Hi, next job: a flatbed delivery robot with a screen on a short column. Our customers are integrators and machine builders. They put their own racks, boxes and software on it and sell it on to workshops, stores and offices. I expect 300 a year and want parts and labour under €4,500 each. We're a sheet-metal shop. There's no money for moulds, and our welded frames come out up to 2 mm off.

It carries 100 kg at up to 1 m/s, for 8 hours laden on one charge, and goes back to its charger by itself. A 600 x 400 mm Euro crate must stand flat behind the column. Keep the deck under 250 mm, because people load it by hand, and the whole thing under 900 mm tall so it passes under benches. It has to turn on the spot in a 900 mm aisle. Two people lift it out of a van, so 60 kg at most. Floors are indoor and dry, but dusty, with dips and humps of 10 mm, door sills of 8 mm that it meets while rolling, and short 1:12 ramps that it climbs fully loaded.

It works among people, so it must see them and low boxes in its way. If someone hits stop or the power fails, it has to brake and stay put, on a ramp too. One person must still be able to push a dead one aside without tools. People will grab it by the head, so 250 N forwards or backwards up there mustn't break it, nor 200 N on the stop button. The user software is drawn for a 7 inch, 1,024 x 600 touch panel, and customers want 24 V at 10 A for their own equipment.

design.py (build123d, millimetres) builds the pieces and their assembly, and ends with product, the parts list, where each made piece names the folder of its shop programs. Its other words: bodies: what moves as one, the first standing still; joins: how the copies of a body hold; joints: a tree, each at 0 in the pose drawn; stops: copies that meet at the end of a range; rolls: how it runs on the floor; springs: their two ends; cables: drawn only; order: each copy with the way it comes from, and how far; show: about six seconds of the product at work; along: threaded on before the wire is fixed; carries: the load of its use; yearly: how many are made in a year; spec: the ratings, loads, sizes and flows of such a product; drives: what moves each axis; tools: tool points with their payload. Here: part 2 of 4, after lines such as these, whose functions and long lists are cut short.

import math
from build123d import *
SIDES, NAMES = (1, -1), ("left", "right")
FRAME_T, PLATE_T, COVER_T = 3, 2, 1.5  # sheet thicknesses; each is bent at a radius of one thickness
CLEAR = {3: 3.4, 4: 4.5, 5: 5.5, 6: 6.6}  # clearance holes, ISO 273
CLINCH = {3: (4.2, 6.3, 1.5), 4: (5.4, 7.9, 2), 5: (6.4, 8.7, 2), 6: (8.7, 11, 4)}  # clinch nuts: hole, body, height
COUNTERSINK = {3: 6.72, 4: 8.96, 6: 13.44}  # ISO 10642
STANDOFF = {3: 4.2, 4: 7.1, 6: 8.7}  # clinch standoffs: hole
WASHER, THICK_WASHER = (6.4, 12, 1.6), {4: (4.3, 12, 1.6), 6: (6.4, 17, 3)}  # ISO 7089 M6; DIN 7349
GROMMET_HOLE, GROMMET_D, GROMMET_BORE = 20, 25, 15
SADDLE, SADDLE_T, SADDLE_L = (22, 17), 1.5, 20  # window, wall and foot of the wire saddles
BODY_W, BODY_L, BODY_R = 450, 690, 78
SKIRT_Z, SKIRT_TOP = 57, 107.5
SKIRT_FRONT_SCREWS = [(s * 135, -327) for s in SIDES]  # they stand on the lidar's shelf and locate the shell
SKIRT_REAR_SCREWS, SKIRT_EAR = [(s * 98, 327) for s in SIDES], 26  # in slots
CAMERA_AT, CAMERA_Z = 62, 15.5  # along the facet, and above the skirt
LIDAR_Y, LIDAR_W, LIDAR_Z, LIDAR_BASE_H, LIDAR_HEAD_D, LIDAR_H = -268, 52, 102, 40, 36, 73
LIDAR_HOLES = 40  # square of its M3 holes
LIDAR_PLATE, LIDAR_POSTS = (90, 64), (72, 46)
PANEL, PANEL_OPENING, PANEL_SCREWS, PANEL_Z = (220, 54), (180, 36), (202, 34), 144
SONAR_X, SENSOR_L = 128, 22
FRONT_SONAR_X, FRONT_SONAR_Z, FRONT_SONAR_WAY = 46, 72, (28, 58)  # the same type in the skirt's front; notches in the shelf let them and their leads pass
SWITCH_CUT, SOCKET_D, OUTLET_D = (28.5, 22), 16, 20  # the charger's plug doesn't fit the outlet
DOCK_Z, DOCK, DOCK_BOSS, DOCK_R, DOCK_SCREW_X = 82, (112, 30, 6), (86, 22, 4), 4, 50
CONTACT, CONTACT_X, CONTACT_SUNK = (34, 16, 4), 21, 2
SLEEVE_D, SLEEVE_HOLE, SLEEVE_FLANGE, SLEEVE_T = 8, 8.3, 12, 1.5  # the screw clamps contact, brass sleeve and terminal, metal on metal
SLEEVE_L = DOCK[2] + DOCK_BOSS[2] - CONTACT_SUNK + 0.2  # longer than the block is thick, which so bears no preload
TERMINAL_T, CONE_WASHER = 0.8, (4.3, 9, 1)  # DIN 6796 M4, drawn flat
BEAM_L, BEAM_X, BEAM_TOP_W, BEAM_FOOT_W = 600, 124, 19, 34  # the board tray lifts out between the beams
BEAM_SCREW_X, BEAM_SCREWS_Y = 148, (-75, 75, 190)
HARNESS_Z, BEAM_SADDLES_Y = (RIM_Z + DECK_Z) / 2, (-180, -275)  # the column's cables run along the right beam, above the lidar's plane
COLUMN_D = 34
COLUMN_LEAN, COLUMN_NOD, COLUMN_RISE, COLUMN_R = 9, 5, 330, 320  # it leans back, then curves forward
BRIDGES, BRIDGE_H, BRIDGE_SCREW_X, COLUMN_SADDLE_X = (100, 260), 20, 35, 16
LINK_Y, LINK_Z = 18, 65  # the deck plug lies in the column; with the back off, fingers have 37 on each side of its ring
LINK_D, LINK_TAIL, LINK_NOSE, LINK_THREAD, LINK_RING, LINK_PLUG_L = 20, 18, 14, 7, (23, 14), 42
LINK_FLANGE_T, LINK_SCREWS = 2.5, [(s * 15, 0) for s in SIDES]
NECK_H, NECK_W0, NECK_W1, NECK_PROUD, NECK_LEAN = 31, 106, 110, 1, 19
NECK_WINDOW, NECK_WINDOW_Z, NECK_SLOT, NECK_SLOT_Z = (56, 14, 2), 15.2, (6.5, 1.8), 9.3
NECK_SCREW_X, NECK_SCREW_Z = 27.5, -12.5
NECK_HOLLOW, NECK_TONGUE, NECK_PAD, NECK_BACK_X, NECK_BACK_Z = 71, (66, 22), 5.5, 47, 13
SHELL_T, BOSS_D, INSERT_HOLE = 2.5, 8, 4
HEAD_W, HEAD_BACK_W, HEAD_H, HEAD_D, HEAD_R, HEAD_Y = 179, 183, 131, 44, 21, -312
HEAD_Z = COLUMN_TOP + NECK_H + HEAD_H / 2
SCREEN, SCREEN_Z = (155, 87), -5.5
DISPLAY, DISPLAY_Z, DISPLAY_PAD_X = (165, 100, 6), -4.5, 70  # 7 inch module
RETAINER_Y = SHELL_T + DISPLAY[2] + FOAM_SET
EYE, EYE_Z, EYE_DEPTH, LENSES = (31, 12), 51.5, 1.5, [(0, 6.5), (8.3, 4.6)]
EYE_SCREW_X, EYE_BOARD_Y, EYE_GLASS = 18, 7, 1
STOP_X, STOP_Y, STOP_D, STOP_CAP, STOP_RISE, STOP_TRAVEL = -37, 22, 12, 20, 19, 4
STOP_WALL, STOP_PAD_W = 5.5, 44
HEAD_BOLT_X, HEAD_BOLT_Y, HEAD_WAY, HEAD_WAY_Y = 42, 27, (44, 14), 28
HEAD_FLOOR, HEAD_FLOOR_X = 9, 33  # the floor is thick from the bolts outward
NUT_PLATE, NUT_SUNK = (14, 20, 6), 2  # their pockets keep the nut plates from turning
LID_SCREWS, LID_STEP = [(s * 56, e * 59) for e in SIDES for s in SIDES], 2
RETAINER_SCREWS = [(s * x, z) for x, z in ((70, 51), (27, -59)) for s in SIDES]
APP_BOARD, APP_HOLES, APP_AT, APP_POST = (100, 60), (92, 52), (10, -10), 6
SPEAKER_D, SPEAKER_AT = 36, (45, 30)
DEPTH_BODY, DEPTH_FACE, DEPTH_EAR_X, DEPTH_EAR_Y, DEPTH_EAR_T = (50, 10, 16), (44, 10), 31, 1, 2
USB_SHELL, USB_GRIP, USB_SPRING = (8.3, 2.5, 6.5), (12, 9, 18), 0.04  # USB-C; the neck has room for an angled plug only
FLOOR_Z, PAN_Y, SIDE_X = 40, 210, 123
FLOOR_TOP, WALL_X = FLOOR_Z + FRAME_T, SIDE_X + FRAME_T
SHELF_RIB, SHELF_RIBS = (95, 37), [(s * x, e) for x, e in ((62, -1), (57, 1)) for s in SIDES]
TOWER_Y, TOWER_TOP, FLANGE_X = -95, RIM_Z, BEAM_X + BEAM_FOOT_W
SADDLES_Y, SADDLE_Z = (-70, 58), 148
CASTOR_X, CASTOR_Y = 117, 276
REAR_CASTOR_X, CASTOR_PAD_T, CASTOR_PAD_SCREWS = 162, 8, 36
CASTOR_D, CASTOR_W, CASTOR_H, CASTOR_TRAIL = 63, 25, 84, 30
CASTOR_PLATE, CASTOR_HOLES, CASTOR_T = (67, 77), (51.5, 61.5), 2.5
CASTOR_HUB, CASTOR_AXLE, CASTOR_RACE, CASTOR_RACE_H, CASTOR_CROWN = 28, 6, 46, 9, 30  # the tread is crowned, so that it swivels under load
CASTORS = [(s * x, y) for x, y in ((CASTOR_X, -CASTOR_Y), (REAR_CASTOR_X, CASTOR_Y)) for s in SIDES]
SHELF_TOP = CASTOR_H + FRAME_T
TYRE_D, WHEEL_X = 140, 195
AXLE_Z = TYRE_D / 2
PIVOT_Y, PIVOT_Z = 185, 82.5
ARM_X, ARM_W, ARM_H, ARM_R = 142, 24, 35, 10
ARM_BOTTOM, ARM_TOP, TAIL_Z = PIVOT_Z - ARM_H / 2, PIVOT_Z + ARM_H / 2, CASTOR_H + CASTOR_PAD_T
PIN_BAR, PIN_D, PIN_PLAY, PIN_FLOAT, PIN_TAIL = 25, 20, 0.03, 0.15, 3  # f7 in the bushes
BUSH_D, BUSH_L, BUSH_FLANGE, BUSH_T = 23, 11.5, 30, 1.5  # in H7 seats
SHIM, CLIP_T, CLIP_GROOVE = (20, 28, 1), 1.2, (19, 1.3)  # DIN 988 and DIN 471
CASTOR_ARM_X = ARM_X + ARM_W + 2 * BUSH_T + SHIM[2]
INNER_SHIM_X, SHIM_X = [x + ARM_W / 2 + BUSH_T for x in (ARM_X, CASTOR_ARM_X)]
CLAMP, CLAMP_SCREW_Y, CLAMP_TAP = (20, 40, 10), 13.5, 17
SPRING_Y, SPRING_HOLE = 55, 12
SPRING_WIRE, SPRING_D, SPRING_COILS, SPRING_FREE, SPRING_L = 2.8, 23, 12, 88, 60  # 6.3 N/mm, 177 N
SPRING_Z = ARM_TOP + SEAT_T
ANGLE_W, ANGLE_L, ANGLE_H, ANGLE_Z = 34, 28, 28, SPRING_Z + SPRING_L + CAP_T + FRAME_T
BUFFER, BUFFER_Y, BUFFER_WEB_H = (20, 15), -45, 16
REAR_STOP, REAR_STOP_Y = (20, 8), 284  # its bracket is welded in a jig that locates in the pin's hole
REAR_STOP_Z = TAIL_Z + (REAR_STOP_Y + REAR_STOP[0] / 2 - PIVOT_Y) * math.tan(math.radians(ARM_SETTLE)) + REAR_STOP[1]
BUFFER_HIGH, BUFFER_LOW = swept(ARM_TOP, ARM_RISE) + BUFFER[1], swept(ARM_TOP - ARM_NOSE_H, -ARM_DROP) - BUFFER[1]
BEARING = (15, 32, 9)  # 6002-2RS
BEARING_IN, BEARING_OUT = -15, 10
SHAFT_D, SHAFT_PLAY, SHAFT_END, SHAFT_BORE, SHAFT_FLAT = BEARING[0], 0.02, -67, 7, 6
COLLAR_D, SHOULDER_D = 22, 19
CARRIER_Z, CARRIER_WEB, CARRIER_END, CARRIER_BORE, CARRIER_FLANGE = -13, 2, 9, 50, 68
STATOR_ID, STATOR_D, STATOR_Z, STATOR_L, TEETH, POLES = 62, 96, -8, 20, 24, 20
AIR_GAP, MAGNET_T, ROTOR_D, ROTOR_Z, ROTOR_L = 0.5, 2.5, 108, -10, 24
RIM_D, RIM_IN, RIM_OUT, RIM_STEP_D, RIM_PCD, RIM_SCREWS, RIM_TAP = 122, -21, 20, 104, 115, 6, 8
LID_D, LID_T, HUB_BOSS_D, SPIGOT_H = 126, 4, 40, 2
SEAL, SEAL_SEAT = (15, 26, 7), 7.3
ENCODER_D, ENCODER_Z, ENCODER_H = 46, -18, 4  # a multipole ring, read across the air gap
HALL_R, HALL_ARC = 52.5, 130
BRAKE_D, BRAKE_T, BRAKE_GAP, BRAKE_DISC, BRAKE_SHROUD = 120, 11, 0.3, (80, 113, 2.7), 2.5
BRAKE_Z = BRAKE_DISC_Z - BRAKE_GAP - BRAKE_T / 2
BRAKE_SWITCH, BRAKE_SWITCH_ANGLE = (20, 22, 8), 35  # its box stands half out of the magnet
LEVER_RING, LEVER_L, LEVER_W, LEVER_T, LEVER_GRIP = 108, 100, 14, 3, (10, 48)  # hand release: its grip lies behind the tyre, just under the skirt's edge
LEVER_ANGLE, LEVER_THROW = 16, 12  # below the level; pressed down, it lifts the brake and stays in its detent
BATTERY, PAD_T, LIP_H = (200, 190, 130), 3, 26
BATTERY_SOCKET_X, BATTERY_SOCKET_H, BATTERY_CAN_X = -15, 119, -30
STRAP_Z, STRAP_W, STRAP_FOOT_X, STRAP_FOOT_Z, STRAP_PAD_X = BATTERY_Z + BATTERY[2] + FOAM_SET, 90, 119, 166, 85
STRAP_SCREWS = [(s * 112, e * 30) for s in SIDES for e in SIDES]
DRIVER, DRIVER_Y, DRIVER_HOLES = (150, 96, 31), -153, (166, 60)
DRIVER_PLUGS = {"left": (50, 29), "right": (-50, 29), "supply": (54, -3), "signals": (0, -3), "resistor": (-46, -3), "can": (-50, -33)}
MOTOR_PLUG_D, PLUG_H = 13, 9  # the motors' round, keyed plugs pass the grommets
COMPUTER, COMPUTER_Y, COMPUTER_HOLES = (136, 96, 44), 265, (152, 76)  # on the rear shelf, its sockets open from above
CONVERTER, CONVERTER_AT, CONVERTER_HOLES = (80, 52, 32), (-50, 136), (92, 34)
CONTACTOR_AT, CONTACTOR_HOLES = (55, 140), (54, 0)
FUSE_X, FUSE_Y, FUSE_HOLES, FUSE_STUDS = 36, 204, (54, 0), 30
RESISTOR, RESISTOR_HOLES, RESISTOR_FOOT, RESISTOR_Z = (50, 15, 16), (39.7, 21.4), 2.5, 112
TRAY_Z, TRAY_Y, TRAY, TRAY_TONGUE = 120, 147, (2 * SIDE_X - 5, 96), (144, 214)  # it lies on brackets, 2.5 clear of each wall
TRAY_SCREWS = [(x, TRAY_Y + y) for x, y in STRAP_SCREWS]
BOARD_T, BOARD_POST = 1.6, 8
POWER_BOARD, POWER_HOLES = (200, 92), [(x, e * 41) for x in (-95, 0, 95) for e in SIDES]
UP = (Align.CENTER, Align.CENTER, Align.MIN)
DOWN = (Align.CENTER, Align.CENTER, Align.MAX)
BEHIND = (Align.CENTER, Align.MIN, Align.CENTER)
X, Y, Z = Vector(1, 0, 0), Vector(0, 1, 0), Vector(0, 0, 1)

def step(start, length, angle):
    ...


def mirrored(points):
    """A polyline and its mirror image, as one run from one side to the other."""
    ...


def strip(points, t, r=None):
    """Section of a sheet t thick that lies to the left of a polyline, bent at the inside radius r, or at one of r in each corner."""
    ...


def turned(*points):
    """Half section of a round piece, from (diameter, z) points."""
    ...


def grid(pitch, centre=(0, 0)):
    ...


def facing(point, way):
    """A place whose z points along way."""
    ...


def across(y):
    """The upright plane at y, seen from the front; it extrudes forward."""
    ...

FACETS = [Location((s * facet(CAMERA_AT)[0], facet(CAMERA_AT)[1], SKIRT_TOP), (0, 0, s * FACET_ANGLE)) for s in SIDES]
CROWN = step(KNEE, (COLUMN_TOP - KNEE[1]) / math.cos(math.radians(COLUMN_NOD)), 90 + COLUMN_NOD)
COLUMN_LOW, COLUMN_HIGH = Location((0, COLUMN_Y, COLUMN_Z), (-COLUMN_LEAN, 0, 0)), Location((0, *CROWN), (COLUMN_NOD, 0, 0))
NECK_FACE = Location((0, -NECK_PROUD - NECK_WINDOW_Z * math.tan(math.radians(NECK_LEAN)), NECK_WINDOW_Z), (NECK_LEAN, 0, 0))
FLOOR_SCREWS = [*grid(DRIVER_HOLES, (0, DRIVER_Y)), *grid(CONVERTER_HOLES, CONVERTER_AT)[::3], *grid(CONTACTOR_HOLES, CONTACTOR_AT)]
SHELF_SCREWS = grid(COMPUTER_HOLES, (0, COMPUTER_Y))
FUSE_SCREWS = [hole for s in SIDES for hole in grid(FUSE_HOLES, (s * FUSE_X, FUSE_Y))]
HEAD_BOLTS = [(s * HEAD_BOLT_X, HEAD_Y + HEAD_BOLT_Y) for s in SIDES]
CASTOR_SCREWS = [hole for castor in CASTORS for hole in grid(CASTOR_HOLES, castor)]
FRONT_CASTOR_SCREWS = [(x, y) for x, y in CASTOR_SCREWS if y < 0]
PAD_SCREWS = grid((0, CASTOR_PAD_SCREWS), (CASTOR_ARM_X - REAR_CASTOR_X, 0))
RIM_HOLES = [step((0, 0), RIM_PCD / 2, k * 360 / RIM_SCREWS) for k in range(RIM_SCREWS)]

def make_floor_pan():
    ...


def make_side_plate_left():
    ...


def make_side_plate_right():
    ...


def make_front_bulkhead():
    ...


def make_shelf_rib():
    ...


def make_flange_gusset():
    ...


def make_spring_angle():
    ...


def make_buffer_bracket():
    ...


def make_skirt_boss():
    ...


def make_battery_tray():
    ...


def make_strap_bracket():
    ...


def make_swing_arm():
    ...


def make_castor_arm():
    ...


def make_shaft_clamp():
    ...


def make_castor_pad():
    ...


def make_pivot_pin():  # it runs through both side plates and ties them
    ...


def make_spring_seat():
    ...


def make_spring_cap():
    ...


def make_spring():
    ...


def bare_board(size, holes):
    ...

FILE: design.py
# Neck: its origin is the middle of the column's top front edge
def make_neck():
    nod, inside = Rot(COLUMN_NOD, 0, 0), COLUMN_D - COVER_T
    overhang = -NECK_PROUD - NECK_H * math.tan(math.radians(NECK_LEAN))
    wall = SHELL_T / math.cos(math.radians(NECK_LEAN))
    with BuildPart() as neck:
        for z, w, y in ((0, NECK_W0, -NECK_PROUD), (NECK_H, NECK_W1, overhang)):
            with BuildSketch(Plane.XY.offset(z)):
                with Locations((0, y)):
                    RectangleRounded(w, 2 * COLUMN_D, 2, align=(Align.CENTER, Align.MIN))
        loft()
        with BuildSketch(Plane.YZ):  # hollow between two solid cheeks
            Polygon((wall - NECK_PROUD, 0), (2 * COLUMN_D, 0), (2 * COLUMN_D, NECK_H), (overhang + wall, NECK_H), align=None)
            Rectangle(4 * COLUMN_D, 2 * SHELL_T, mode=Mode.SUBTRACT)
        extrude(amount=NECK_HOLLOW / 2, both=True, mode=Mode.SUBTRACT)
        with Locations(nod):  # tongue in the column, and the cables' way
            with Locations((0, COVER_T, 1 - NECK_TONGUE[1] / 2)):
                Box(NECK_TONGUE[0], SHELL_T, NECK_TONGUE[1] + 2, align=BEHIND)
            with Locations((0, COVER_T + SHELL_T, 0)):
                Box(NECK_HOLLOW, 2 * COLUMN_D, 12, align=BEHIND, mode=Mode.SUBTRACT)
            with Locations((0, inside, 0)):
                Box(2 * NECK_W1, 2 * COLUMN_D, 4 * NECK_H, align=BEHIND, mode=Mode.SUBTRACT)
        with Locations(*[nod * facing((s * x, y, z), way) for s in SIDES for x, y, z, way in ((NECK_SCREW_X, COVER_T, NECK_SCREW_Z, -Y), (NECK_BACK_X, inside, NECK_BACK_Z, Y))]):
            Cylinder(BOSS_D / 2, 7, align=DOWN)
            Hole(INSERT_HOLE / 2, 5.5)
        with Locations(NECK_FACE * Pos(Y=1)):  # seat of the depth camera
            Box(2 * DEPTH_EAR_X + BOSS_D + 2, NECK_PAD - 1, DEPTH_BODY[2], align=BEHIND)
        with Locations(*[NECK_FACE * facing((s * DEPTH_EAR_X, NECK_PAD + DEPTH_EAR_Y, 0), Y) for s in SIDES]):
            Cylinder(BOSS_D / 2, 3, align=DOWN)
            Hole(INSERT_HOLE / 2, 4.6)
        with BuildSketch(Plane(NECK_FACE * Rot(90, 0, 0))):
            RectangleRounded(NECK_WINDOW[0] + 0.3, NECK_WINDOW[1] + 0.3, 2.15)
        extrude(amount=NECK_WINDOW[2], both=True, mode=Mode.SUBTRACT)
        with BuildSketch(Plane(NECK_FACE * Rot(90, 0, 0))):
            RectangleRounded(DEPTH_BODY[0], DEPTH_FACE[1] + 1, 2)
            with Locations((0, NECK_SLOT_Z)):
                SlotOverall(*NECK_SLOT)
        extrude(amount=NECK_PAD + 0.5, both=True, mode=Mode.SUBTRACT)
        with Locations(*[(x, y - CROWN[0], NECK_H) for x, y in HEAD_BOLTS]):
            Hole(CLEAR[6] / 2)
    return neck.part


def make_neck_window():
    with BuildPart() as window:
        with BuildSketch(Plane.XZ):
            RectangleRounded(*NECK_WINDOW[:2], 2)
        extrude(amount=-NECK_WINDOW[2])
    return window.part


# Head: its origin is the middle of the face
def make_head_bezel():
    rear = HEAD_D - SHELL_T
    with BuildPart() as bezel:
        for wall, mode in ((0, Mode.ADD), (SHELL_T, Mode.SUBTRACT)):
            for y, w in ((wall, HEAD_W), (rear, HEAD_BACK_W)):
                with BuildSketch(across(y)):
                    RectangleRounded(w - 2 * wall, HEAD_H - 2 * wall, HEAD_R - wall)
            loft(ruled=True, mode=mode)
        chamfer(bezel.faces().sort_by(Axis.Y)[0].edges(), 0.8)
        with BuildSketch(across(rear - LID_STEP - 0.5)):  # thick floor at the bolts, and a pad under the stop button
            with Locations(*[(s * (HEAD_FLOOR_X + HEAD_W / 4), -HEAD_H / 2) for s in SIDES]):
                Rectangle(HEAD_W / 2, 2 * HEAD_FLOOR)
            with Locations((STOP_X, HEAD_H / 2)):
                Rectangle(STOP_PAD_W, 2 * STOP_WALL)
            RectangleRounded(HEAD_W - 1, HEAD_H - 1, HEAD_R - 0.5, mode=Mode.INTERSECT)
        extrude(amount=rear - LID_STEP - SHELL_T)
        for places, top in ((LID_SCREWS, rear - LID_STEP), (RETAINER_SCREWS, RETAINER_Y)):
            with Locations(*[facing((x, top, z), Y) for x, z in places]):
                Cylinder(BOSS_D / 2 + 0.2, top - 1, align=DOWN)
                Hole(INSERT_HOLE / 2, 6)
        with Locations(*[facing((s * EYE_SCREW_X, EYE_BOARD_Y, EYE_Z), Y) for s in SIDES]):
            Cylinder(2.75, EYE_BOARD_Y - 2, align=DOWN)
            Hole(0.85, 5.5)
        with Locations(*[(s * HEAD_BOLT_X, HEAD_BOLT_Y, HEAD_FLOOR - HEAD_H / 2) for s in SIDES]):
            Box(NUT_PLATE[0] + 0.5, NUT_PLATE[1] + 0.5, NUT_SUNK, align=DOWN, mode=Mode.SUBTRACT)
            Hole(CLEAR[6] / 2, HEAD_FLOOR)
        with Locations(*[Location((x, 2, DISPLAY_Z + z), (0, angle, 0)) for pitch, angle in (((DISPLAY[0] + 5.6, 56), 0), ((90, DISPLAY[1] + 5.6), 90)) for x, z in grid(pitch)]):
            Box(5, DISPLAY[2] - 1, 2, align=BEHIND)  # they centre the display
        with BuildSketch(Plane.XZ):
            with Locations((0, SCREEN_Z)):
                RectangleRounded(*SCREEN, 2)
            for x, d in LENSES:
                with Locations((x, EYE_Z)):
                    Circle(d / 2 + 0.2)
        extrude(amount=-SHELL_T, mode=Mode.SUBTRACT)
        with BuildSketch(Plane.XZ):
            with Locations((0, EYE_Z)):
                RectangleRounded(*EYE, 5)
        extrude(amount=-EYE_DEPTH, mode=Mode.SUBTRACT)
        with Locations((STOP_X, STOP_Y, HEAD_H / 2)):
            Hole(STOP_D / 2 + 0.2, STOP_WALL)
        with BuildSketch(Plane.XY.offset(-HEAD_H / 2)):
            with Locations((0, HEAD_WAY_Y)):
                SlotOverall(*HEAD_WAY)
        extrude(amount=SHELL_T, mode=Mode.SUBTRACT)
    return bezel.part


def make_head_back():
    inside, fit = HEAD_D - SHELL_T, SHELL_T + 0.4
    with BuildPart() as back:
        with BuildSketch(across(HEAD_D)):
            RectangleRounded(HEAD_BACK_W, HEAD_H, HEAD_R)
        extrude(amount=SHELL_T)
        fillet(back.faces().sort_by(Axis.Y)[-1].edges(), 1.5)
        with BuildSketch(across(inside)):  # a step that enters the bezel, and the speaker's seat
            RectangleRounded(HEAD_BACK_W - 2 * fit, HEAD_H - 2 * fit, HEAD_R - fit)
            RectangleRounded(HEAD_BACK_W - 2 * fit - 16, HEAD_H - 2 * fit - 16, HEAD_R - fit - 8, mode=Mode.SUBTRACT)
            with Locations(SPEAKER_AT):
                Circle(SPEAKER_D / 2 + 2)
                Circle(SPEAKER_D / 2 + 0.2, mode=Mode.SUBTRACT)
        extrude(amount=LID_STEP)
        with BuildSketch(across(inside)):  # ribs
            with Locations((0, 5), (0, -19)):
                Rectangle(HEAD_BACK_W - 2 * fit - 8, 2)
            with Locations((0, 5)):
                Rectangle(2, HEAD_H / 2 - fit - 9, align=(Align.CENTER, Align.MIN))
        extrude(amount=7.5)
        with BuildSketch(across(HEAD_D)):
            with Locations(*LID_SCREWS):
                Circle(CLEAR[3] / 2)
            with Locations(SPEAKER_AT):
                for ring in (1, 2):
                    with PolarLocations(6 * ring, 6 * ring):
                        Circle(1.4)
            with Locations((0, -35)):  # vents
                with GridLocations(8, 0, 11, 1):
                    SlotOverall(22, 2.5, rotation=90)
        extrude(amount=SHELL_T + LID_STEP, mode=Mode.SUBTRACT)
    return back.part


def make_head_nut_plate():
    with BuildPart() as plate:
        with BuildSketch():
            RectangleRounded(*NUT_PLATE[:2], 2)
        extrude(amount=NUT_PLATE[2])
        Hole(3)  # M6
    return plate.part


def make_head_window():
    with BuildPart() as window:
        with BuildSketch(Plane.XZ):
            RectangleRounded(EYE[0] - 0.3, EYE[1] - 0.3, 4.85)
        extrude(amount=EYE_GLASS)
    return window.part


def make_display_retainer():
    with BuildPart() as retainer:
        with BuildSketch(Plane.XZ):
            with Locations((0, DISPLAY_Z)):
                RectangleRounded(DISPLAY[0] - 5, DISPLAY[1] - 4, 6)
            for x, z in RETAINER_SCREWS:
                with Locations((x, z - math.copysign(6.5, z))):
                    RectangleRounded(10, 20, 3)
            with Locations(*RETAINER_SCREWS):
                Circle(CLEAR[3] / 2, mode=Mode.SUBTRACT)
            with Locations(*grid(APP_HOLES, APP_AT)):
                Circle(STANDOFF[3] / 2, mode=Mode.SUBTRACT)
            with Locations((APP_AT[0], 34)):  # for the display's flat cable
                SlotOverall(40, 8, mode=Mode.SUBTRACT)
        extrude(amount=-COVER_T)
    return retainer.part


# Standard parts
def socket_head(head, key):
    """The hexagon in a head of that height."""
    with BuildSketch(Plane.XY.offset(head)) as hexagon:
        RegularPolygon(key / 2, 6, major_radius=False)
    return hexagon.sketch


def make_button_screw(d, length):  # ISO 7380
    across_head, head, key = 1.9 * d if d < 6 else 10.5, 0.55 * d, {3: 2, 4: 2.5, 5: 3, 6: 4}[d]
    with BuildPart() as screw:
        with BuildSketch(Plane.XZ):
            with BuildLine():
                Polyline((0.42 * d, head), (0, head), (0, -length), (0.4 * d, -length), (d / 2, 0.1 * d - length), (d / 2, 0), (across_head / 2, 0), (across_head / 2, 0.15 * head))
                RadiusArc((across_head / 2, 0.15 * head), (0.42 * d, head), -1.1 * d)
            make_face()
        revolve(axis=Axis.Z)
        extrude(socket_head(head, key), amount=-0.6 * head, mode=Mode.SUBTRACT)
    return screw.part


def make_cap_screw(d, length):  # ISO 4762
    across_head, key = {4: (7, 3), 5: (8.5, 4), 6: (10, 5)}[d]
    with BuildPart() as screw:
        revolve(turned((0, -length), (0.8 * d, -length), (d, 0.1 * d - length), (d, 0), (across_head, 0), (across_head, 0.9 * d), (across_head - 0.2 * d, d), (0, d)), Axis.Z)
        extrude(socket_head(d, key), amount=-0.55 * d, mode=Mode.SUBTRACT)
    return screw.part


def make_countersunk_screw(d, length):  # ISO 10642
    with BuildPart() as screw:
        revolve(turned((0, -length), (0.8 * d, -length), (d, 0.1 * d - length), (d, -0.62 * d), (2.24 * d, 0), (0, 0)), Axis.Z)
        extrude(socket_head(0, {3: 2, 4: 2.5, 6: 4}[d]), amount=-0.4 * d, mode=Mode.SUBTRACT)
    return screw.part


def make_tapping_screw():  # 2.2 x 6.5
    with BuildPart() as screw:
        revolve(turned((0, -6.5), (0.4, -6.5), (2.2, -4.7), (2.2, 0), (4.2, 0), (4.2, 1), (2.8, 1.8), (0, 1.8)), Axis.Z)
    return screw.part


def make_nut(d, flats, height):  # ISO 4032, and panel nuts
    with BuildPart() as nut:
        with BuildSketch():
            RegularPolygon(flats / 2, 6, major_radius=False)
        extrude(amount=height)
        Hole(d / 2)
    return nut.part


def make_ring(bore, outside, height):  # washers, bearing rings, standoffs
    with BuildPart() as ring:
        Cylinder(outside / 2, height, align=UP)
        Hole(bore / 2)
    return ring.part


def make_insert():  # M3 x 4
    with BuildPart() as insert:
        Cylinder(INSERT_HOLE / 2, 4, align=DOWN)
        Hole(1.5)
    return insert.part


def make_clinch_nut(d):
    hole, body, height = CLINCH[d]
    with BuildPart() as nut:
        revolve(turned((d, -0.9), (hole, -0.9), (hole, 0), (body, 0), (body, height), (d, height)), Axis.Z)
    return nut.part


def make_circlip():  # DIN 471, 20
    inner = CLIP_GROOVE[0] / 2
    with BuildPart() as clip:
        with BuildSketch():
            with Locations((0, 0.5)):
                Circle(inner + 2.1)
            with Locations((0, -inner - 0.5)):  # lugs
                RectangleRounded(11.6, 5.6, 1.5)
            Circle(inner, mode=Mode.SUBTRACT)
            Rectangle(3.6, 2 * inner, align=(Align.CENTER, Align.MAX), mode=Mode.SUBTRACT)
            with Locations((-3.8, -inner - 1.3), (3.8, -inner - 1.3)):
                Circle(1, mode=Mode.SUBTRACT)
        extrude(amount=CLIP_T)
    return clip.part


def make_pivot_bush():
    with BuildPart() as bush:
        revolve(turned((PIN_D, BUSH_T - BUSH_L), (BUSH_D - 0.4, BUSH_T - BUSH_L), (BUSH_D, BUSH_T - BUSH_L + 0.6), (BUSH_D, 0), (BUSH_FLANGE, 0), (BUSH_FLANGE, BUSH_T), (PIN_D, BUSH_T)), Axis.Z)
        fillet(bush.edges().filter_by(GeomType.CIRCLE).group_by(Axis.Z)[-1].sort_by(SortBy.RADIUS)[0], 1.3)
    return bush.part


def make_bump_stop(d, height):
    with BuildPart() as stop:
        Cylinder(d / 2, height, align=DOWN)
        Cylinder(3, 12, align=UP)
    return stop.part


def make_weld_stud():
    with BuildPart() as stud:
        revolve(turned((0, 0), (4.5, 0), (4.5, DEPTH_EAR_Y), (2.7, DEPTH_EAR_Y), (2.7, 2), (3, 2), (3, 7.7), (2.4, 8), (0, 8)), Axis.Z)
    return stud.part


def make_shaft_seal():
    d, outside, w = SEAL
    with BuildPart() as seal:
        revolve(turned((outside - 0.8, 0), (outside, 0.7), (outside, w - 0.7), (outside - 0.8, w), (outside - 3, w), (outside - 3, 2), (d + 4.2, 2), (d + 3.6, 3), (d + 5.6, 4.6), (d + 5, 6.6),
                       (d + 3.2, 6.6), (d, 5), (d + 2.8, 2), (d + 3, 0)), Axis.Z)
    return seal.part


def make_grommet():
    with BuildPart() as grommet:
        with Locations((0, 0, 1), (0, 0, -FRAME_T - 1)):
            Cylinder(GROMMET_D / 2, 2)
        fillet(grommet.edges().filter_by(GeomType.CIRCLE), 0.8)
        Cylinder(GROMMET_HOLE / 2, FRAME_T, align=DOWN)
        Hole(GROMMET_BORE / 2)
        fillet(grommet.edges().filter_by(GeomType.CIRCLE).filter_by(lambda e: abs(e.radius - GROMMET_BORE / 2) < 0.01), 0.4)
    return grommet.part


def make_wire_saddle():  # its latch is left out
    width, height = [size + 2 * SADDLE_T for size in SADDLE]
    with BuildPart() as saddle:
        Box(width, SADDLE_L, SADDLE_T, align=UP)
        with BuildSketch(Plane.XZ):
            with Locations((0, height / 2)):
                RectangleRounded(width, height, 1 + SADDLE_T)
                RectangleRounded(*SADDLE, 1, mode=Mode.SUBTRACT)
        extrude(amount=2.5, both=True)
    return saddle.part


def make_ring_terminal():
    with BuildPart() as terminal:
        with BuildSketch():
            Circle(4.25)
            Rectangle(8, 3.4, align=(Align.MIN, Align.CENTER))
            Circle(2.15, mode=Mode.SUBTRACT)
        extrude(amount=TERMINAL_T)
        with Locations(facing((7, 0, 2), X)):
            Cylinder(2, 9, align=UP)
    return terminal.part


# Castor: the plate's top is at z = 0, the wheel trails toward +y
def make_castor_plate():
    crown = 2 * CASTOR_T + CASTOR_RACE_H
    with BuildPart() as plate:
        with BuildSketch():
            RectangleRounded(*CASTOR_PLATE, 6)
            with Locations(*grid(CASTOR_HOLES)):
                Circle(CLEAR[6] / 2, mode=Mode.SUBTRACT)
        extrude(amount=-CASTOR_T)
        revolve(turned((0, -1), (CASTOR_RACE - 10, -1), (CASTOR_RACE - 10, -CASTOR_T), (CASTOR_RACE - 4, -CASTOR_T - CASTOR_RACE_H / 2), (10, -CASTOR_T - CASTOR_RACE_H / 2),
                       (10, -crown - 0.1), (15, -crown - 0.1), (10, -crown - 2.5), (0, -crown - 2.5)), Axis.Z)  # upper race and king pin
    return plate.part


def make_castor_fork():
    top, axle, outside = -CASTOR_T - CASTOR_RACE_H, CASTOR_D / 2 - CASTOR_H, CASTOR_HUB / 2 + CASTOR_T
    with BuildPart() as fork:
        extrude(Plane.XZ * strip(mirrored([(outside, -CASTOR_H), (outside, top)]), CASTOR_T), amount=CASTOR_D, both=True)
        with BuildSketch(Plane.YZ):
            Polygon((-CASTOR_RACE / 2, top), (-CASTOR_RACE / 2, top - 8), (CASTOR_TRAIL - 6, axle - 6), (CASTOR_TRAIL + 8.5, axle), (CASTOR_RACE / 2, top), align=None)
            with Locations((CASTOR_TRAIL, axle)):
                Circle(8.6)
        extrude(amount=CASTOR_D, both=True, mode=Mode.INTERSECT)
        with Locations((0, 0, top)):  # lower race
            Cone(CASTOR_RACE / 2, CASTOR_RACE / 2 - 2, CASTOR_RACE_H / 2, align=UP)
            Cylinder(5.1, 2 * CASTOR_RACE_H, mode=Mode.SUBTRACT)
        with Locations(facing((0, CASTOR_TRAIL, axle), X)):
            Cylinder(CASTOR_AXLE / 2, 2 * outside)
        with BuildSketch(*[Plane(facing((s * outside, CASTOR_TRAIL, axle), s * X)) for s in SIDES]):  # bolt head and nut
            RegularPolygon(5, 6, major_radius=False)
        extrude(amount=3.5)
    return fork.part


def make_castor_wheel():
    half = [(CASTOR_AXLE + 0.2, CASTOR_HUB / 2 - 0.2), (15, CASTOR_HUB / 2 - 0.2), (15, 6), (44, 6), (44, CASTOR_W / 2), (CASTOR_D + 1, CASTOR_W / 2)]
    with BuildPart() as wheel:
        with BuildSketch(Plane.XZ):
            Polygon(*[(d / 2, z) for d, z in half], *[(d / 2, -z) for d, z in half[::-1]], align=None)
            with Locations((CASTOR_D / 2 - CASTOR_CROWN, 0)):
                Circle(CASTOR_CROWN, mode=Mode.INTERSECT)
        revolve(axis=Axis.Z)
    return wheel.part


# Hub motor; the wires inside it are left out
def make_motor_shaft():
    collar, end, clamped = BEARING_IN + BEARING[2], BEARING_OUT + BEARING[2], SHAFT_D - SHAFT_PLAY
    with BuildPart() as shaft:
        revolve(turned((0, end), (SHAFT_D, end), (SHAFT_D, BEARING_OUT), (SHOULDER_D, BEARING_OUT), (SHOULDER_D, CARRIER_WEB), (COLLAR_D, CARRIER_WEB), (COLLAR_D, collar + 1),
                       (SHOULDER_D, collar + 1), (SHOULDER_D, collar), (SHAFT_D, collar), (SHAFT_D, BEARING_IN), (clamped, BEARING_IN - 1), (clamped, SHAFT_END + 0.5),
                       (clamped - 1, SHAFT_END), (SHAFT_BORE, SHAFT_END), (SHAFT_BORE, collar), (0, collar)), Axis.Z)
        with Locations((0, SHAFT_FLAT, ARM_X - WHEEL_X)):  # the clamp lies on this flat and takes the torque of motor and brake
            Box(SHAFT_D, SHAFT_D, CLAMP[0] + 0.2, align=BEHIND, mode=Mode.SUBTRACT)
    return shaft.part


def make_stator_carrier():
    with BuildPart() as carrier:
        revolve(turned((STATOR_ID, CARRIER_END), (STATOR_ID, STATOR_Z), (CARRIER_FLANGE, STATOR_Z), (CARRIER_FLANGE, CARRIER_Z), (CARRIER_BORE, CARRIER_Z), (CARRIER_BORE, CARRIER_WEB),
                       (SHOULDER_D, CARRIER_WEB), (SHOULDER_D, CARRIER_END)), Axis.Z)
    return carrier.part


def make_hall_board():  # with the Hall sensors, the encoder's reader and the thermistor
    with BuildPart() as board:
        with BuildSketch(Plane.XY.offset(CARRIER_Z)):
            Circle(HALL_R)
            Circle(ENCODER_D / 2 + AIR_GAP, mode=Mode.SUBTRACT)
            Polygon((0, 0), *[step((0, 0), 2 * HALL_R, 270 + k * HALL_ARC / 2) for k in (-1, 0, 1)], align=None, mode=Mode.INTERSECT)
        extrude(amount=-BOARD_T)
    return board.part


def make_wheel_rim():
    with BuildPart() as rim:
        revolve(turned((RIM_D, RIM_IN), (RIM_D, RIM_OUT), (RIM_STEP_D, RIM_OUT), (RIM_STEP_D, ROTOR_Z + ROTOR_L), (ROTOR_D, ROTOR_Z + ROTOR_L), (ROTOR_D, RIM_IN)), Axis.Z)
        with Locations(*[facing((*hole, z), way) for hole in RIM_HOLES for z, way in ((RIM_IN, -Z), (RIM_OUT, Z))]):
            Hole(1.5, RIM_TAP)  # M3
    return rim.part


def make_outer_cover():
    spigot, face, floor = RIM_OUT - SPIGOT_H, RIM_OUT + LID_T, BEARING_OUT + BEARING[2]
    with BuildPart() as cover:
        revolve(turned((HUB_BOSS_D, BEARING_OUT), (HUB_BOSS_D, spigot), (RIM_STEP_D, spigot), (RIM_STEP_D, RIM_OUT), (LID_D, RIM_OUT), (LID_D, face - 0.5), (LID_D - 1, face), (0, face),
                       (0, floor + 1.5), (SEAL[1], floor + 1.5), (SEAL[1], floor), (BEARING[1], floor), (BEARING[1], BEARING_OUT)), Axis.Z)
        with Locations(*[(*hole, face) for hole in RIM_HOLES]):
            CounterSinkHole(CLEAR[3] / 2, COUNTERSINK[3] / 2, counter_sink_angle=90)
    return cover.part


def make_inner_cover():
    spigot, face, end, land = RIM_IN + SPIGOT_H, RIM_IN - LID_T, BEARING_IN + BEARING[2], COLLAR_D + 1
    with BuildPart() as cover:
        revolve(turned((HUB_BOSS_D, end), (HUB_BOSS_D, ENCODER_Z), (ENCODER_D - 2, ENCODER_Z), (ENCODER_D - 2, spigot), (ROTOR_D, spigot), (ROTOR_D, RIM_IN), (LID_D, RIM_IN),
                       (LID_D, face + 0.5), (LID_D - 1, face), (SEAL[1], face), (SEAL[1], face + SEAL_SEAT), (land, face + SEAL_SEAT), (land, BEARING_IN), (BEARING[1], BEARING_IN), (BEARING[1], end)), Axis.Z)
        with Locations(*[facing((*hole, face), -Z) for hole in RIM_HOLES]):
            CounterSinkHole(CLEAR[3] / 2, COUNTERSINK[3] / 2, counter_sink_angle=90)
    return cover.part


def make_brake_magnet():  # coil, springs, armature and release ramps in one, lifted off the disc
    with BuildPart() as magnet:
        Cylinder(BRAKE_D / 2, BRAKE_T)
        chamfer(magnet.edges().group_by(Axis.Z)[0], 1)
        with BuildSketch(Plane.XY.offset(BRAKE_T / 2)):  # this shroud keeps dirt off the disc
            Circle(BRAKE_D / 2)
            Circle(BRAKE_D / 2 - BRAKE_SHROUD, mode=Mode.SUBTRACT)
        extrude(amount=BRAKE_SHROUD)
        with Locations((BRAKE_D / 2, 0)):  # the lever's switch, and the lead's outlet
            Box(*BRAKE_SWITCH)
        with BuildSketch():  # groove for the lever's cam ring
            Circle(BRAKE_D / 2 + 0.2)
            Circle(LEVER_RING / 2 - 0.05, mode=Mode.SUBTRACT)
        extrude(amount=LEVER_T / 2 + 0.05, both=True, mode=Mode.SUBTRACT)
        Hole((SHAFT_D - SHAFT_PLAY) / 2)
    return magnet.part


def make_brake_lever():
    with BuildPart() as lever:
        with BuildSketch():
            Circle(BRAKE_D / 2)
            with Locations((LEVER_L / 2, 0)):
                SlotCenterToCenter(LEVER_L, LEVER_W)
            Circle(LEVER_RING / 2, mode=Mode.SUBTRACT)
        extrude(amount=LEVER_T / 2, both=True)
        with Locations((LEVER_L, 0)):
            Cylinder(LEVER_GRIP[0] / 2, LEVER_GRIP[1], align=UP)
        fillet(lever.edges().group_by(Axis.Z)[-1], 2)
    return lever.part


def make_stator():
    with BuildPart() as stator:
        with BuildSketch(Plane.XY.offset(STATOR_Z)):
            Circle(STATOR_D / 2)
            Circle(STATOR_D / 2 - 1.5, mode=Mode.SUBTRACT)
            with PolarLocations(STATOR_D / 2, TEETH, 180 / TEETH):  # slot mouths
                Rectangle(6, 2.4, mode=Mode.SUBTRACT)
            with PolarLocations(STATOR_ID / 2, TEETH):
                Rectangle((STATOR_D - STATOR_ID) / 2 - 1, 4.4, align=(Align.MIN, Align.CENTER))
            Circle(STATOR_ID / 2 + 4)
            Circle(STATOR_ID / 2, mode=Mode.SUBTRACT)
        extrude(amount=STATOR_L)
    return stator.part


def make_winding():
    with BuildPart() as winding:
        with PolarLocations(STATOR_ID / 2 + 10, TEETH):  # one coil on each tooth
            with Locations((0, 0, STATOR_Z + STATOR_L / 2)):
                Box(9, 8.8, STATOR_L + 8)
                Box(9, 4.4, STATOR_L, mode=Mode.SUBTRACT)
        end = STATOR_Z + STATOR_L + 3
        revolve(turned((STATOR_ID + 12, end), (STATOR_ID + 16, end), (STATOR_ID + 16, end + 1.5), (STATOR_ID + 12, end + 1.5)), Axis.Z)  # links from coil to coil
    return winding.part


def make_magnet_ring():
    bore = STATOR_D / 2 + AIR_GAP
    with BuildPart() as ring:
        with BuildSketch(Plane.XY.offset(ROTOR_Z)):
            Circle(bore + MAGNET_T)
            with PolarLocations(bore, POLES):  # gaps between the magnets
                Rectangle(3 * MAGNET_T, 2, mode=Mode.SUBTRACT)
            Circle(bore, mode=Mode.SUBTRACT)
        extrude(amount=ROTOR_L)
        revolve(turned((2 * (bore + MAGNET_T) - 0.2, ROTOR_Z), (ROTOR_D, ROTOR_Z), (ROTOR_D, ROTOR_Z + ROTOR_L), (2 * (bore + MAGNET_T) - 0.2, ROTOR_Z + ROTOR_L)), Axis.Z)
    return ring.part


def make_tyre():  # vulcanised onto the rim
    with BuildPart() as tyre:
        with Locations((0, 0, RIM_IN)):
            Cylinder(TYRE_D / 2, RIM_OUT - RIM_IN, align=UP)
        fillet(tyre.edges().filter_by(GeomType.CIRCLE), 5)
        for z in (-8, 7):  # tread grooves
            revolve(turned((TYRE_D - 3, z - 1), (TYRE_D + 1, z - 1.5), (TYRE_D + 1, z + 1.5), (TYRE_D - 3, z + 1)), Axis.Z, mode=Mode.SUBTRACT)
        Hole(RIM_D / 2)
    return tyre.part

# Sensors and screen
def make_lidar():
    with BuildPart() as lidar:
        with BuildSketch():
            RectangleRounded(LIDAR_W, LIDAR_W, 3)
        extrude(amount=LIDAR_BASE_H)
        Cylinder(LIDAR_HEAD_D / 2, LIDAR_H, align=UP)
        fillet(lidar.edges().group_by(Axis.Z)[-1], 2)
        with Locations((0, LIDAR_W / 2, 18)):  # supply and Ethernet sockets
            Box(30, 6, 12, align=BEHIND)
        with Locations(*[facing((x, y, 0), -Z) for x, y in grid((LIDAR_HOLES, LIDAR_HOLES))]):
            Hole(1.5, 6)  # M3
    return lidar.part


def apertures():
    """An infrared lens, a proximity pair, a colour lens, a projector and a second infrared lens, from the facet's inner end outward."""
    with BuildSketch(across(0)) as holes:
        for x, z, d in ((-17, 0, 7.5), (-8.5, 2, 3.2), (-8.5, -2, 3.2), (-1, 0, 6.5), (7.5, 0, 4.5), (17, 0, 7.5)):
            with Locations((x, z)):
                Circle(d / 2)
    return holes.sketch


def usb_shell(grip=0.0):
    with BuildSketch(across(DEPTH_BODY[1])) as shell:
        SlotOverall(USB_SHELL[0] + grip, USB_SHELL[1] + grip)
    return shell.sketch


def make_depth_optics():
    with BuildPart() as optics:
        Box(DEPTH_FACE[0] - 2, 2, DEPTH_FACE[1] - 2, align=BEHIND)
        extrude(apertures(), amount=COVER_T - 0.2)
    return optics.part


def make_depth_camera():
    with BuildPart() as camera:
        with BuildSketch(Plane.XZ):
            RectangleRounded(DEPTH_BODY[0], DEPTH_BODY[2], 4)
        extrude(amount=-DEPTH_BODY[1])
        with BuildSketch(Plane.XZ):
            SlotOverall(*DEPTH_FACE)
        extrude(amount=COVER_T)
        with BuildSketch(across(DEPTH_EAR_Y)):
            SlotCenterToCenter(2 * DEPTH_EAR_X, 8)
            with GridLocations(2 * DEPTH_EAR_X, 0, 2, 1):
                Circle(CLEAR[3] / 2, mode=Mode.SUBTRACT)
        extrude(amount=-DEPTH_EAR_T)
        extrude(apertures(), amount=COVER_T, mode=Mode.SUBTRACT)
        add(make_depth_optics(), mode=Mode.SUBTRACT)
        extrude(usb_shell(), amount=USB_SHELL[2], mode=Mode.SUBTRACT)
    return camera.part


def make_camera_plug():  # its lead leaves downward
    with BuildPart() as plug:
        with Locations((0, DEPTH_BODY[1], 4 - USB_GRIP[2] / 2)):
            Box(*USB_GRIP, align=BEHIND)
        fillet(plug.edges().filter_by(Axis.Z), 2)
        extrude(usb_shell(USB_SPRING), amount=USB_SHELL[2])
    return plug.part


def make_rear_sensor(dome):
    with BuildPart() as sensor:
        revolve(turned((0, -SENSOR_L), (SOCKET_D, -SENSOR_L), (SOCKET_D, 0), (SOCKET_D + 4, 0), (SOCKET_D + 4, 1.2), (SOCKET_D + 2.4, 2), (13, 2), (10, 2 + dome), (0, 2 + dome)), Axis.Z)
    return sensor.part


def make_display():
    with BuildPart() as display:
        with BuildSketch(Plane.XZ):
            RectangleRounded(*DISPLAY[:2], 2)
        extrude(amount=-DISPLAY[2])
    return display.part


def make_head_camera():
    with BuildPart() as camera:
        with BuildSketch(Plane.XZ):
            RectangleRounded(2 * EYE_SCREW_X + 7, 10, 2)
            with GridLocations(2 * EYE_SCREW_X, 0, 2, 1):
                Circle(1.2, mode=Mode.SUBTRACT)
        extrude(amount=-BOARD_T)
        for x, d in LENSES:
            with Locations(facing((x, 0, 0), -Y)):
                Cylinder(d / 2, EYE_BOARD_Y - EYE_DEPTH - 0.1, align=UP)
        with Locations((0, BOARD_T, 0)):
            Box(9, 3, 5, align=BEHIND)
    return camera.part


def make_application_board():
    with BuildPart() as board:
        extrude(bare_board(APP_BOARD, grid(APP_HOLES)), amount=BOARD_T)
        for x, y, size in ((4, 8, (24, 24, 8)), (29, 8, (10, 14, 2.5)), (-2, -19.5, (16, 21, 14)), (16, -25.5, (10, 9, 12)), (-24, -26.5, (13, 7, 8)),
                           (0, 26, (28, 5, 3.5)), (-26, 25, (9, 5, 7)), (30, 25, (8, 5, 7))):  # heat sink, memory and sockets
            with Locations((x, y, 1)):
                Box(*size, align=UP)
    return board.part


def make_speaker():
    with BuildPart() as speaker:
        revolve(turned((0, 1.2), (SPEAKER_D - 5, 1.2), (SPEAKER_D - 4, 0), (SPEAKER_D, 0), (SPEAKER_D, 2.5), (18, 3.5), (18, 5.5), (0, 5.5)), Axis.Z)
    return speaker.part


def make_antenna():
    with BuildPart() as antenna:
        Box(40, 12, 0.8, align=UP)
    return antenna.part


# Stop button: its collar seats on the head at z = 0
def make_stop_body():
    with BuildPart() as body:
        revolve(turned((0, -10), (STOP_D, -10), (STOP_D, 0), (STOP_D + 3.5, 0), (STOP_D + 3.5, 4.2), (STOP_D + 2, 5), (8.2, 5), (8.2, -2), (0, -2)), Axis.Z)
    return body.part


def make_stop_cap():
    with BuildPart() as cap:
        with Locations((0, 0, STOP_RISE)):
            Cylinder(STOP_CAP / 2, 6.5, align=DOWN)
        fillet(cap.edges().group_by(Axis.Z)[-1], 4.5)
        revolve(turned((0, 2.5), (8, 2.5), (8, 5 + STOP_TRAVEL), (STOP_D + 2.5, 5 + STOP_TRAVEL), (STOP_D + 2.5, STOP_RISE - 5), (0, STOP_RISE - 5)), Axis.Z)
    return cap.part


def make_stop_contacts():
    with BuildPart() as contacts:
        with Locations((0, 0, -10)):
            Box(15, 15, 13, align=DOWN)
        with Locations(*[(x, y, -23) for x, y in grid((8, 9))]):
            Box(2.8, 0.5, 5, align=DOWN)
    return contacts.part


# Battery, drives and switchgear
def make_battery():
    with BuildPart() as battery:
        Box(*BATTERY, align=UP)
        fillet(battery.edges(), 4)
        with Locations((BATTERY_SOCKET_X, BATTERY[1] / 2, BATTERY_SOCKET_H)):
            Box(24, 8, 11, align=BEHIND)  # XT90 socket
            with Locations((BATTERY_CAN_X, 0, 0)):
                Box(12, 6, 7, align=BEHIND)  # CAN socket
    return battery.part


def flanged_base(size, holes):
    with BuildSketch() as base:
        RectangleRounded(*size, 3)
        with Locations(*grid(holes)):
            Circle(CLEAR[4] / 2, mode=Mode.SUBTRACT)
    return base.sketch


def make_servo_driver():
    with BuildPart() as driver:
        extrude(flanged_base((DRIVER_HOLES[0] + 14, DRIVER[1]), DRIVER_HOLES), amount=PLATE_T)
        Box(*DRIVER, align=UP)
        with Locations(*[(*DRIVER_PLUGS[name], DRIVER[2]) for name in ("left", "right")]):
            Cylinder(MOTOR_PLUG_D / 2, PLUG_H, align=UP)
        with Locations(*[(*DRIVER_PLUGS[name], DRIVER[2]) for name in ("supply", "signals", "resistor", "can")]):
            Box(22, 12, PLUG_H, align=UP)
    return driver.part


def make_computer():
    with BuildPart() as computer:
        extrude(flanged_base((COMPUTER_HOLES[0] + 14, COMPUTER[1]), COMPUTER_HOLES), amount=PLATE_T)
        Box(*COMPUTER, align=UP)
        with Locations((0, 0, COMPUTER[2])):  # cooling fins
            with GridLocations(8, 0, 15, 1):
                Box(5, COMPUTER[1], 8, align=DOWN, mode=Mode.SUBTRACT)
        with Locations((0, 0, 22)):  # four sockets at each end
            with GridLocations(COMPUTER[0], 18, 2, 4):
                Box(8, 14, 10)
    return computer.part


def make_converter():
    with BuildPart() as converter:
        extrude(flanged_base((CONVERTER_HOLES[0] + 12, CONVERTER[1]), CONVERTER_HOLES), amount=PLATE_T)
        Box(*CONVERTER, align=UP)
        with Locations((0, 0, CONVERTER[2])):
            with GridLocations(50, 0, 2, 1):  # input and output plugs
                Box(20, 12, 6, align=UP)
    return converter.part


def make_contactor():
    with BuildPart() as contactor:
        extrude(flanged_base((66, 20), CONTACTOR_HOLES), amount=PLATE_T)
        Cylinder(19, 38, align=UP)
        with Locations((0, 0, 38)):
            with Locations((-10, 0), (10, 0)):  # terminals
                Cylinder(4, 6, align=UP)
            with Locations((0, 12, 0)):  # coil plug
                Box(8, 5, 5, align=UP)
    return contactor.part


def make_brake_resistor():
    with BuildPart() as resistor:
        Box(*RESISTOR, align=UP)
        with BuildSketch():
            with Locations(*grid(RESISTOR_HOLES)[::3]):
                RectangleRounded(10, 8, 1.5)
                Circle(1.6, mode=Mode.SUBTRACT)
        extrude(amount=RESISTOR_FOOT)
        with Locations(facing((0, 0, RESISTOR[2] / 2), X)):  # terminals
            Cylinder(1.5, RESISTOR[0] + 20)
    return resistor.part


def make_fuse_holder():
    with BuildPart() as holder:
        extrude(flanged_base((66, 20), FUSE_HOLES), amount=PLATE_T)
        Box(42, 20, 18, align=UP)
        with Locations((0, 0, 18)):
            with GridLocations(FUSE_STUDS, 0, 2, 1):
                Cylinder(4, 5, align=UP)
    return holder.part


def make_main_switch():
    length, width = SWITCH_CUT
    with BuildPart() as switch:
        Box(length + 2.5, width + 3, 2.2, align=UP)
        Box(length - 0.3, width - 0.3, 17, align=DOWN)
        with BuildSketch(Plane.XZ):  # snap wedges
            Polygon((length / 2 - 0.2, -COVER_T), (length / 2 + 0.5, -COVER_T - 0.3), (length / 2 - 0.2, -11), align=None)
            mirror(about=Plane.YZ)
        extrude(amount=5, both=True)
        with BuildSketch(Plane.XZ):  # rocker
            Polygon((-12, 2), (12, 2), (12, 6), (0, 2.8), (-12, 2.6), align=None)
        extrude(amount=10, both=True)
        with Locations((-6, 0, -17), (6, 0, -17)):
            Box(0.8, 6.3, 9, align=DOWN)
    return switch.part


def make_panel_socket(d):  # its two contacts lie sunk in the insert
    with BuildPart() as socket:
        revolve(turned((0, -14), (d, -14), (d, 0), (d + 4, 0), (d + 4, 2), (d, 2), (d, 5), (d - 3, 5), (d - 3, 0), (0, 0)), Axis.Z)
        with GridLocations(0.44 * d, 0, 2, 1):
            Cylinder(0.08 * d, 18, align=DOWN)
            Hole(0.08 * d, 8)
    return socket.part


def make_deck_socket():  # its contacts are left out
    with BuildPart() as socket:
        revolve(turned((0, -LINK_TAIL), (LINK_D - 4, -LINK_TAIL), (LINK_D - 4, -12), (LINK_D, -12), (LINK_D, LINK_NOSE), (LINK_D - 4, LINK_NOSE), (LINK_D - 4, LINK_THREAD - 1),
                       (0, LINK_THREAD - 1)), Axis.Z)
        with BuildSketch():
            Circle(LINK_D / 2 + 2)
            SlotCenterToCenter(2 * LINK_SCREWS[0][0], 9)
            with Locations(*LINK_SCREWS):
                Circle(CLEAR[3] / 2, mode=Mode.SUBTRACT)
        extrude(amount=LINK_FLANGE_T)
    return socket.part


def make_deck_plug():  # body and coupling ring in one
    ring, back = LINK_RING[0], LINK_THREAD + LINK_RING[1]
    with BuildPart() as plug:
        revolve(turned((0, LINK_THREAD), (LINK_D - 4.4, LINK_THREAD), (LINK_D - 4.4, LINK_NOSE), (LINK_D, LINK_NOSE), (LINK_D, LINK_THREAD), (ring, LINK_THREAD), (ring, back),
                       (LINK_D - 1, back + 1), (LINK_D - 1, LINK_PLUG_L - 8), (LINK_D - 4, LINK_PLUG_L), (0, LINK_PLUG_L)), Axis.Z)
    return plug.part


def make_service_button():
    with BuildPart() as button:
        revolve(turned((0, -20), (14, -20), (14, -12), (16, -12), (16, 0), (18, 0), (18, 1.2), (16.4, 2), (12.4, 2), (12.4, 1), (12, 1), (12, 2.3), (0, 2.3)), Axis.Z)
        with Locations((-3, 0, -20), (3, 0, -20)):
            Box(0.5, 2.8, 5, align=DOWN)
    return button.part


# Places
def turn(s):
    return Rot(0, 0, 90 - 90 * s)


def flip(s):
    return Rot(0, 90 - 90 * s, 0)


def on_top(points, z):
    return [Pos(x, y, z) for x, y in points]


def below(points, z):
    return [facing((x, y, z), -Z) for x, y in points]


def from_behind(points, y):
    return [facing((x, y, z), Y) for x, z in points]


def on_each(places, inner):
    return [place * one for place in places for one in inner]


def on_brakes(angle):
    """The middle of each brake, with x to the rear and up by angle."""
    return [Plane((s * (WHEEL_X + BRAKE_Z), 0, AXLE_Z), (0, *step((0, 0), 1, angle)), s * X).location for s in SIDES]


def set_out(piece, places):
    return [place * piece for place in places]


WHEELS = [Plane((s * WHEEL_X, 0, AXLE_Z), -s * Y, s * X).location for s in SIDES]
STRUTS = [(s * ARM_X, SPRING_Y) for s in SIDES]
BUFFERS = [place for s in SIDES for place in (Pos(s * ARM_X, BUFFER_Y, BUFFER_HIGH) * turn(s), Pos(s * ARM_X, BUFFER_Y, BUFFER_LOW) * turn(s) * Rot(180, 0, 0))]
REAR_STOPS = [Pos(s * ARM_X, REAR_STOP_Y, REAR_STOP_Z) * turn(s) for s in SIDES]
PADS = [Pos(s * REAR_CASTOR_X, CASTOR_Y, CASTOR_H) * turn(s) for s in SIDES]
BEAM_SCREWS = [(s * BEAM_SCREW_X, y) for s in SIDES for y in BEAM_SCREWS_Y]
BEARINGS = on_each(WHEELS, [Pos(Z=BEARING_IN), Pos(Z=BEARING_OUT)])
DOCK_AT, PANEL_AT = [Location((0, BODY_L / 2 - COVER_T, z), (-90, 0, 0)) for z in (DOCK_Z, PANEL_Z)]
CONTACTS, DOCK_SCREWS = [[(s * x, 0) for s in SIDES] for x in (CONTACT_X, DOCK_SCREW_X)]
CONTACT_TOP = DOCK_BOSS[2] - CONTACT_SUNK + CONTACT[2]
SLEEVE_Z = DOCK_BOSS[2] - CONTACT_SUNK - SLEEVE_L
TERMINAL_Z = SLEEVE_Z - SLEEVE_T
NECK, HEAD = Pos(0, *CROWN), Pos(0, HEAD_Y, HEAD_Z)
STOP = HEAD * Pos(STOP_X, STOP_Y, HEAD_H / 2)
CAMERAS = [*[place * Pos(0, COVER_T, CAMERA_Z) * flip(s) for place, s in zip(FACETS, SIDES)], NECK * NECK_FACE * Pos(Y=NECK_PAD)]
EARS = [(s * DEPTH_EAR_X, 0) for s in SIDES]
NECK_FRONT = [COLUMN_HIGH * facing((s * NECK_SCREW_X, 0, NECK_SCREW_Z), -Y) for s in SIDES]
NECK_BACK = [COLUMN_HIGH * facing((s * NECK_BACK_X, COLUMN_D, NECK_BACK_Z), Y) for s in SIDES]
SONARS = [Location((s * SONAR_X, BODY_L / 2, PANEL_Z), (-90, 0, 0)) for s in SIDES]
FRONT_SONARS = [Location((s * FRONT_SONAR_X, -BODY_L / 2, FRONT_SONAR_Z), (90, 0, 0)) for s in SIDES]
LINK = COLUMN_LOW * Location((0, LINK_Y, LINK_Z), (180, 0, 0))
SADDLES = [*[Plane((s * SIDE_X, y, SADDLE_Z), Z, -s * X).location for s in SIDES for y in SADDLES_Y],
           *[COLUMN_LOW * Plane((s * COLUMN_SADDLE_X, COVER_T, COLUMN_RISE / 2), X, Y).location for s in SIDES], *[Plane((-BEAM_X, y, HARNESS_Z), Z, X).location for y in BEAM_SADDLES_Y]]
POWER_POSTS = [(x, TRAY_Y + y) for x, y in POWER_HOLES]
POWER_Z, CONTROL_Z = TRAY_Z + BOARD_POST, STRAP_Z + BOARD_POST

if __name__ == "__main__":
    m3x6, m4x6, m4x8, m6x10 = make_button_screw(3, 6), make_button_screw(4, 6), make_button_screw(4, 8), make_button_screw(6, 10)
    nut3, nut4, m6x12 = make_nut(3, 5.5, 2.4), make_nut(4, 7, 3.2), make_button_screw(6, 12)
    washer4, washer6 = make_ring(*THICK_WASHER[4]), make_ring(*THICK_WASHER[6])
    assembly = Compound(children=[
        Pos() * make_floor_pan(),  # Floor pan-1
        Pos() * make_side_plate_left(),  # Side plate left-1
        Pos() * make_side_plate_right(),  # Side plate right-1
        Pos() * make_front_bulkhead(),  # Front bulkhead-1
        facing((0, PIVOT_Y, PIVOT_Z), X) * make_pivot_pin(),  # Pivot pin-1
        *set_out(make_shelf_rib(), [Pos(x, e * PAN_Y, CASTOR_H) * turn(e) for x, e in SHELF_RIBS]),  # Shelf rib
        *set_out(make_flange_gusset(), [Pos(s * WALL_X, TOWER_Y + 4, TOWER_TOP - FRAME_T) * turn(s) for s in SIDES]),  # Flange gusset
        *set_out(make_spring_angle(), [Pos(s * WALL_X, SPRING_Y, ANGLE_Z) * turn(s) for s in SIDES]),  # Spring angle
        *set_out(make_buffer_bracket(), on_each(BUFFERS + REAR_STOPS, [Pos(X=WALL_X - ARM_X)])),  # Buffer bracket
        *set_out(make_clinch_nut(6), on_each(BUFFERS + REAR_STOPS, [Pos(Z=FRAME_T)])),  # Bump stop nut
        *set_out(make_strap_bracket(), [place * turn(s) for place in (Pos(Z=STRAP_FOOT_Z), Pos(0, TRAY_Y, TRAY_Z)) for s in SIDES]),  # Strap bracket
        *set_out(make_clinch_nut(4), below(STRAP_SCREWS, STRAP_FOOT_Z - PLATE_T)),  # Strap nut
        *set_out(make_clinch_nut(4), below(TRAY_SCREWS, TRAY_Z - PLATE_T)),  # Tray nut
        *set_out(make_clinch_nut(4), [*below(FLOOR_SCREWS, FLOOR_Z), *below(SHELF_SCREWS, CASTOR_H), *below(FUSE_SCREWS, TRAY_Z)]),  # Unit nut
        Pos(Z=FLOOR_TOP) * make_battery_tray(),  # Battery tray-1
        *set_out(make_clinch_nut(6), on_top(FRONT_CASTOR_SCREWS, SHELF_TOP)),  # Castor nut
        *set_out(make_clinch_nut(6), below(BEAM_SCREWS, TOWER_TOP - FRAME_T)),  # Beam nut
        *set_out(make_ring(6, STANDOFF[6], SKIRT_TOP - COVER_T - CASTOR_H), on_top(SKIRT_FRONT_SCREWS, CASTOR_H)),  # Skirt post
        *set_out(make_skirt_boss(), on_top(SKIRT_REAR_SCREWS, SHELF_TOP)),  # Skirt boss
        *set_out(make_ring(4, STANDOFF[4], LIDAR_Z - PLATE_T - CASTOR_H), on_top(grid(LIDAR_POSTS, (0, LIDAR_Y)), CASTOR_H)),  # Lidar post
        *set_out(make_castor_plate(), on_top(CASTORS, CASTOR_H)),  # Castor plate
        *set_out(make_castor_fork(), on_top(CASTORS, CASTOR_H)),  # Castor fork
        *set_out(make_castor_wheel(), [facing((x, y + CASTOR_TRAIL, CASTOR_D / 2), X) for x, y in CASTORS]),  # Castor wheel
        *set_out(m6x10, below(CASTOR_SCREWS, CASTOR_H - CASTOR_T)),  # Castor screw
        *set_out(make_swing_arm(), [Pos(X=s * ARM_X) for s in SIDES]),  # Swing arm
        *set_out(make_castor_arm(), [Pos(X=s * CASTOR_ARM_X) for s in SIDES]),  # Castor arm
        *set_out(make_pivot_bush(), [facing((s * (x + e * ARM_W / 2), PIVOT_Y, PIVOT_Z), s * e * X) for x in (ARM_X, CASTOR_ARM_X) for s in SIDES for e in (-1, 1)]),  # Pivot bush
        *set_out(make_ring(*SHIM), [facing((s * x, PIVOT_Y, PIVOT_Z), s * X) for x in (INNER_SHIM_X, SHIM_X) for s in SIDES]),  # Pivot shim
        *set_out(make_circlip(), [facing((s * (SHIM_X + SHIM[2] + 0.05), PIVOT_Y, PIVOT_Z), s * X) for s in SIDES]),  # Pivot clip
        *set_out(make_castor_pad(), PADS),  # Castor pad
        *set_out(make_countersunk_screw(6, 20), on_each(PADS, below(PAD_SCREWS, 0))),  # Pad screw
        *set_out(make_spring_seat(), on_top(STRUTS, ARM_TOP)),  # Spring seat
        *set_out(make_spring(), on_top(STRUTS, SPRING_Z)),  # Spring
        *set_out(make_spring_cap(), on_top(STRUTS, SPRING_Z + SPRING_L)),  # Spring cap
        *set_out(m6x10, on_top(STRUTS, ANGLE_Z)),  # Spring screw
        *set_out(make_bump_stop(*BUFFER), BUFFERS),  # Bump stop
        *set_out(make_bump_stop(*REAR_STOP), REAR_STOPS),  # Rear stop
        *set_out(make_shaft_clamp(), [Pos(s * ARM_X, 0, AXLE_Z - SHAFT_FLAT) for s in SIDES]),  # Shaft clamp
        *set_out(make_cap_screw(6, 25), below([(s * ARM_X, e * CLAMP_SCREW_Y) for s in SIDES for e in SIDES], AXLE_Z - SHAFT_FLAT - CLAMP[2])),  # Clamp screw
        *set_out(make_motor_shaft(), WHEELS),  # Motor shaft
        *set_out(make_stator_carrier(), WHEELS),  # Stator carrier
        *set_out(make_stator(), WHEELS),  # Stator
        *set_out(make_winding(), WHEELS),  # Winding
        *set_out(make_hall_board(), WHEELS),  # Hall board
        *set_out(make_brake_magnet(), on_brakes(BRAKE_SWITCH_ANGLE)),  # Brake magnet
        *set_out(make_brake_lever(), on_brakes(-LEVER_ANGLE)),  # Brake lever
        *set_out(make_ring(BEARING[0], 21.2, BEARING[2]), BEARINGS),  # Bearing inner ring
        *set_out(make_ring(21.4, *BEARING[1:]), BEARINGS),  # Bearing outer ring
        *set_out(make_wheel_rim(), WHEELS),  # Wheel rim
        *set_out(make_magnet_ring(), WHEELS),  # Magnet ring
        *set_out(make_tyre(), WHEELS),  # Tyre
        *set_out(make_outer_cover(), WHEELS),  # Outer cover
        *set_out(make_inner_cover(), WHEELS),  # Inner cover
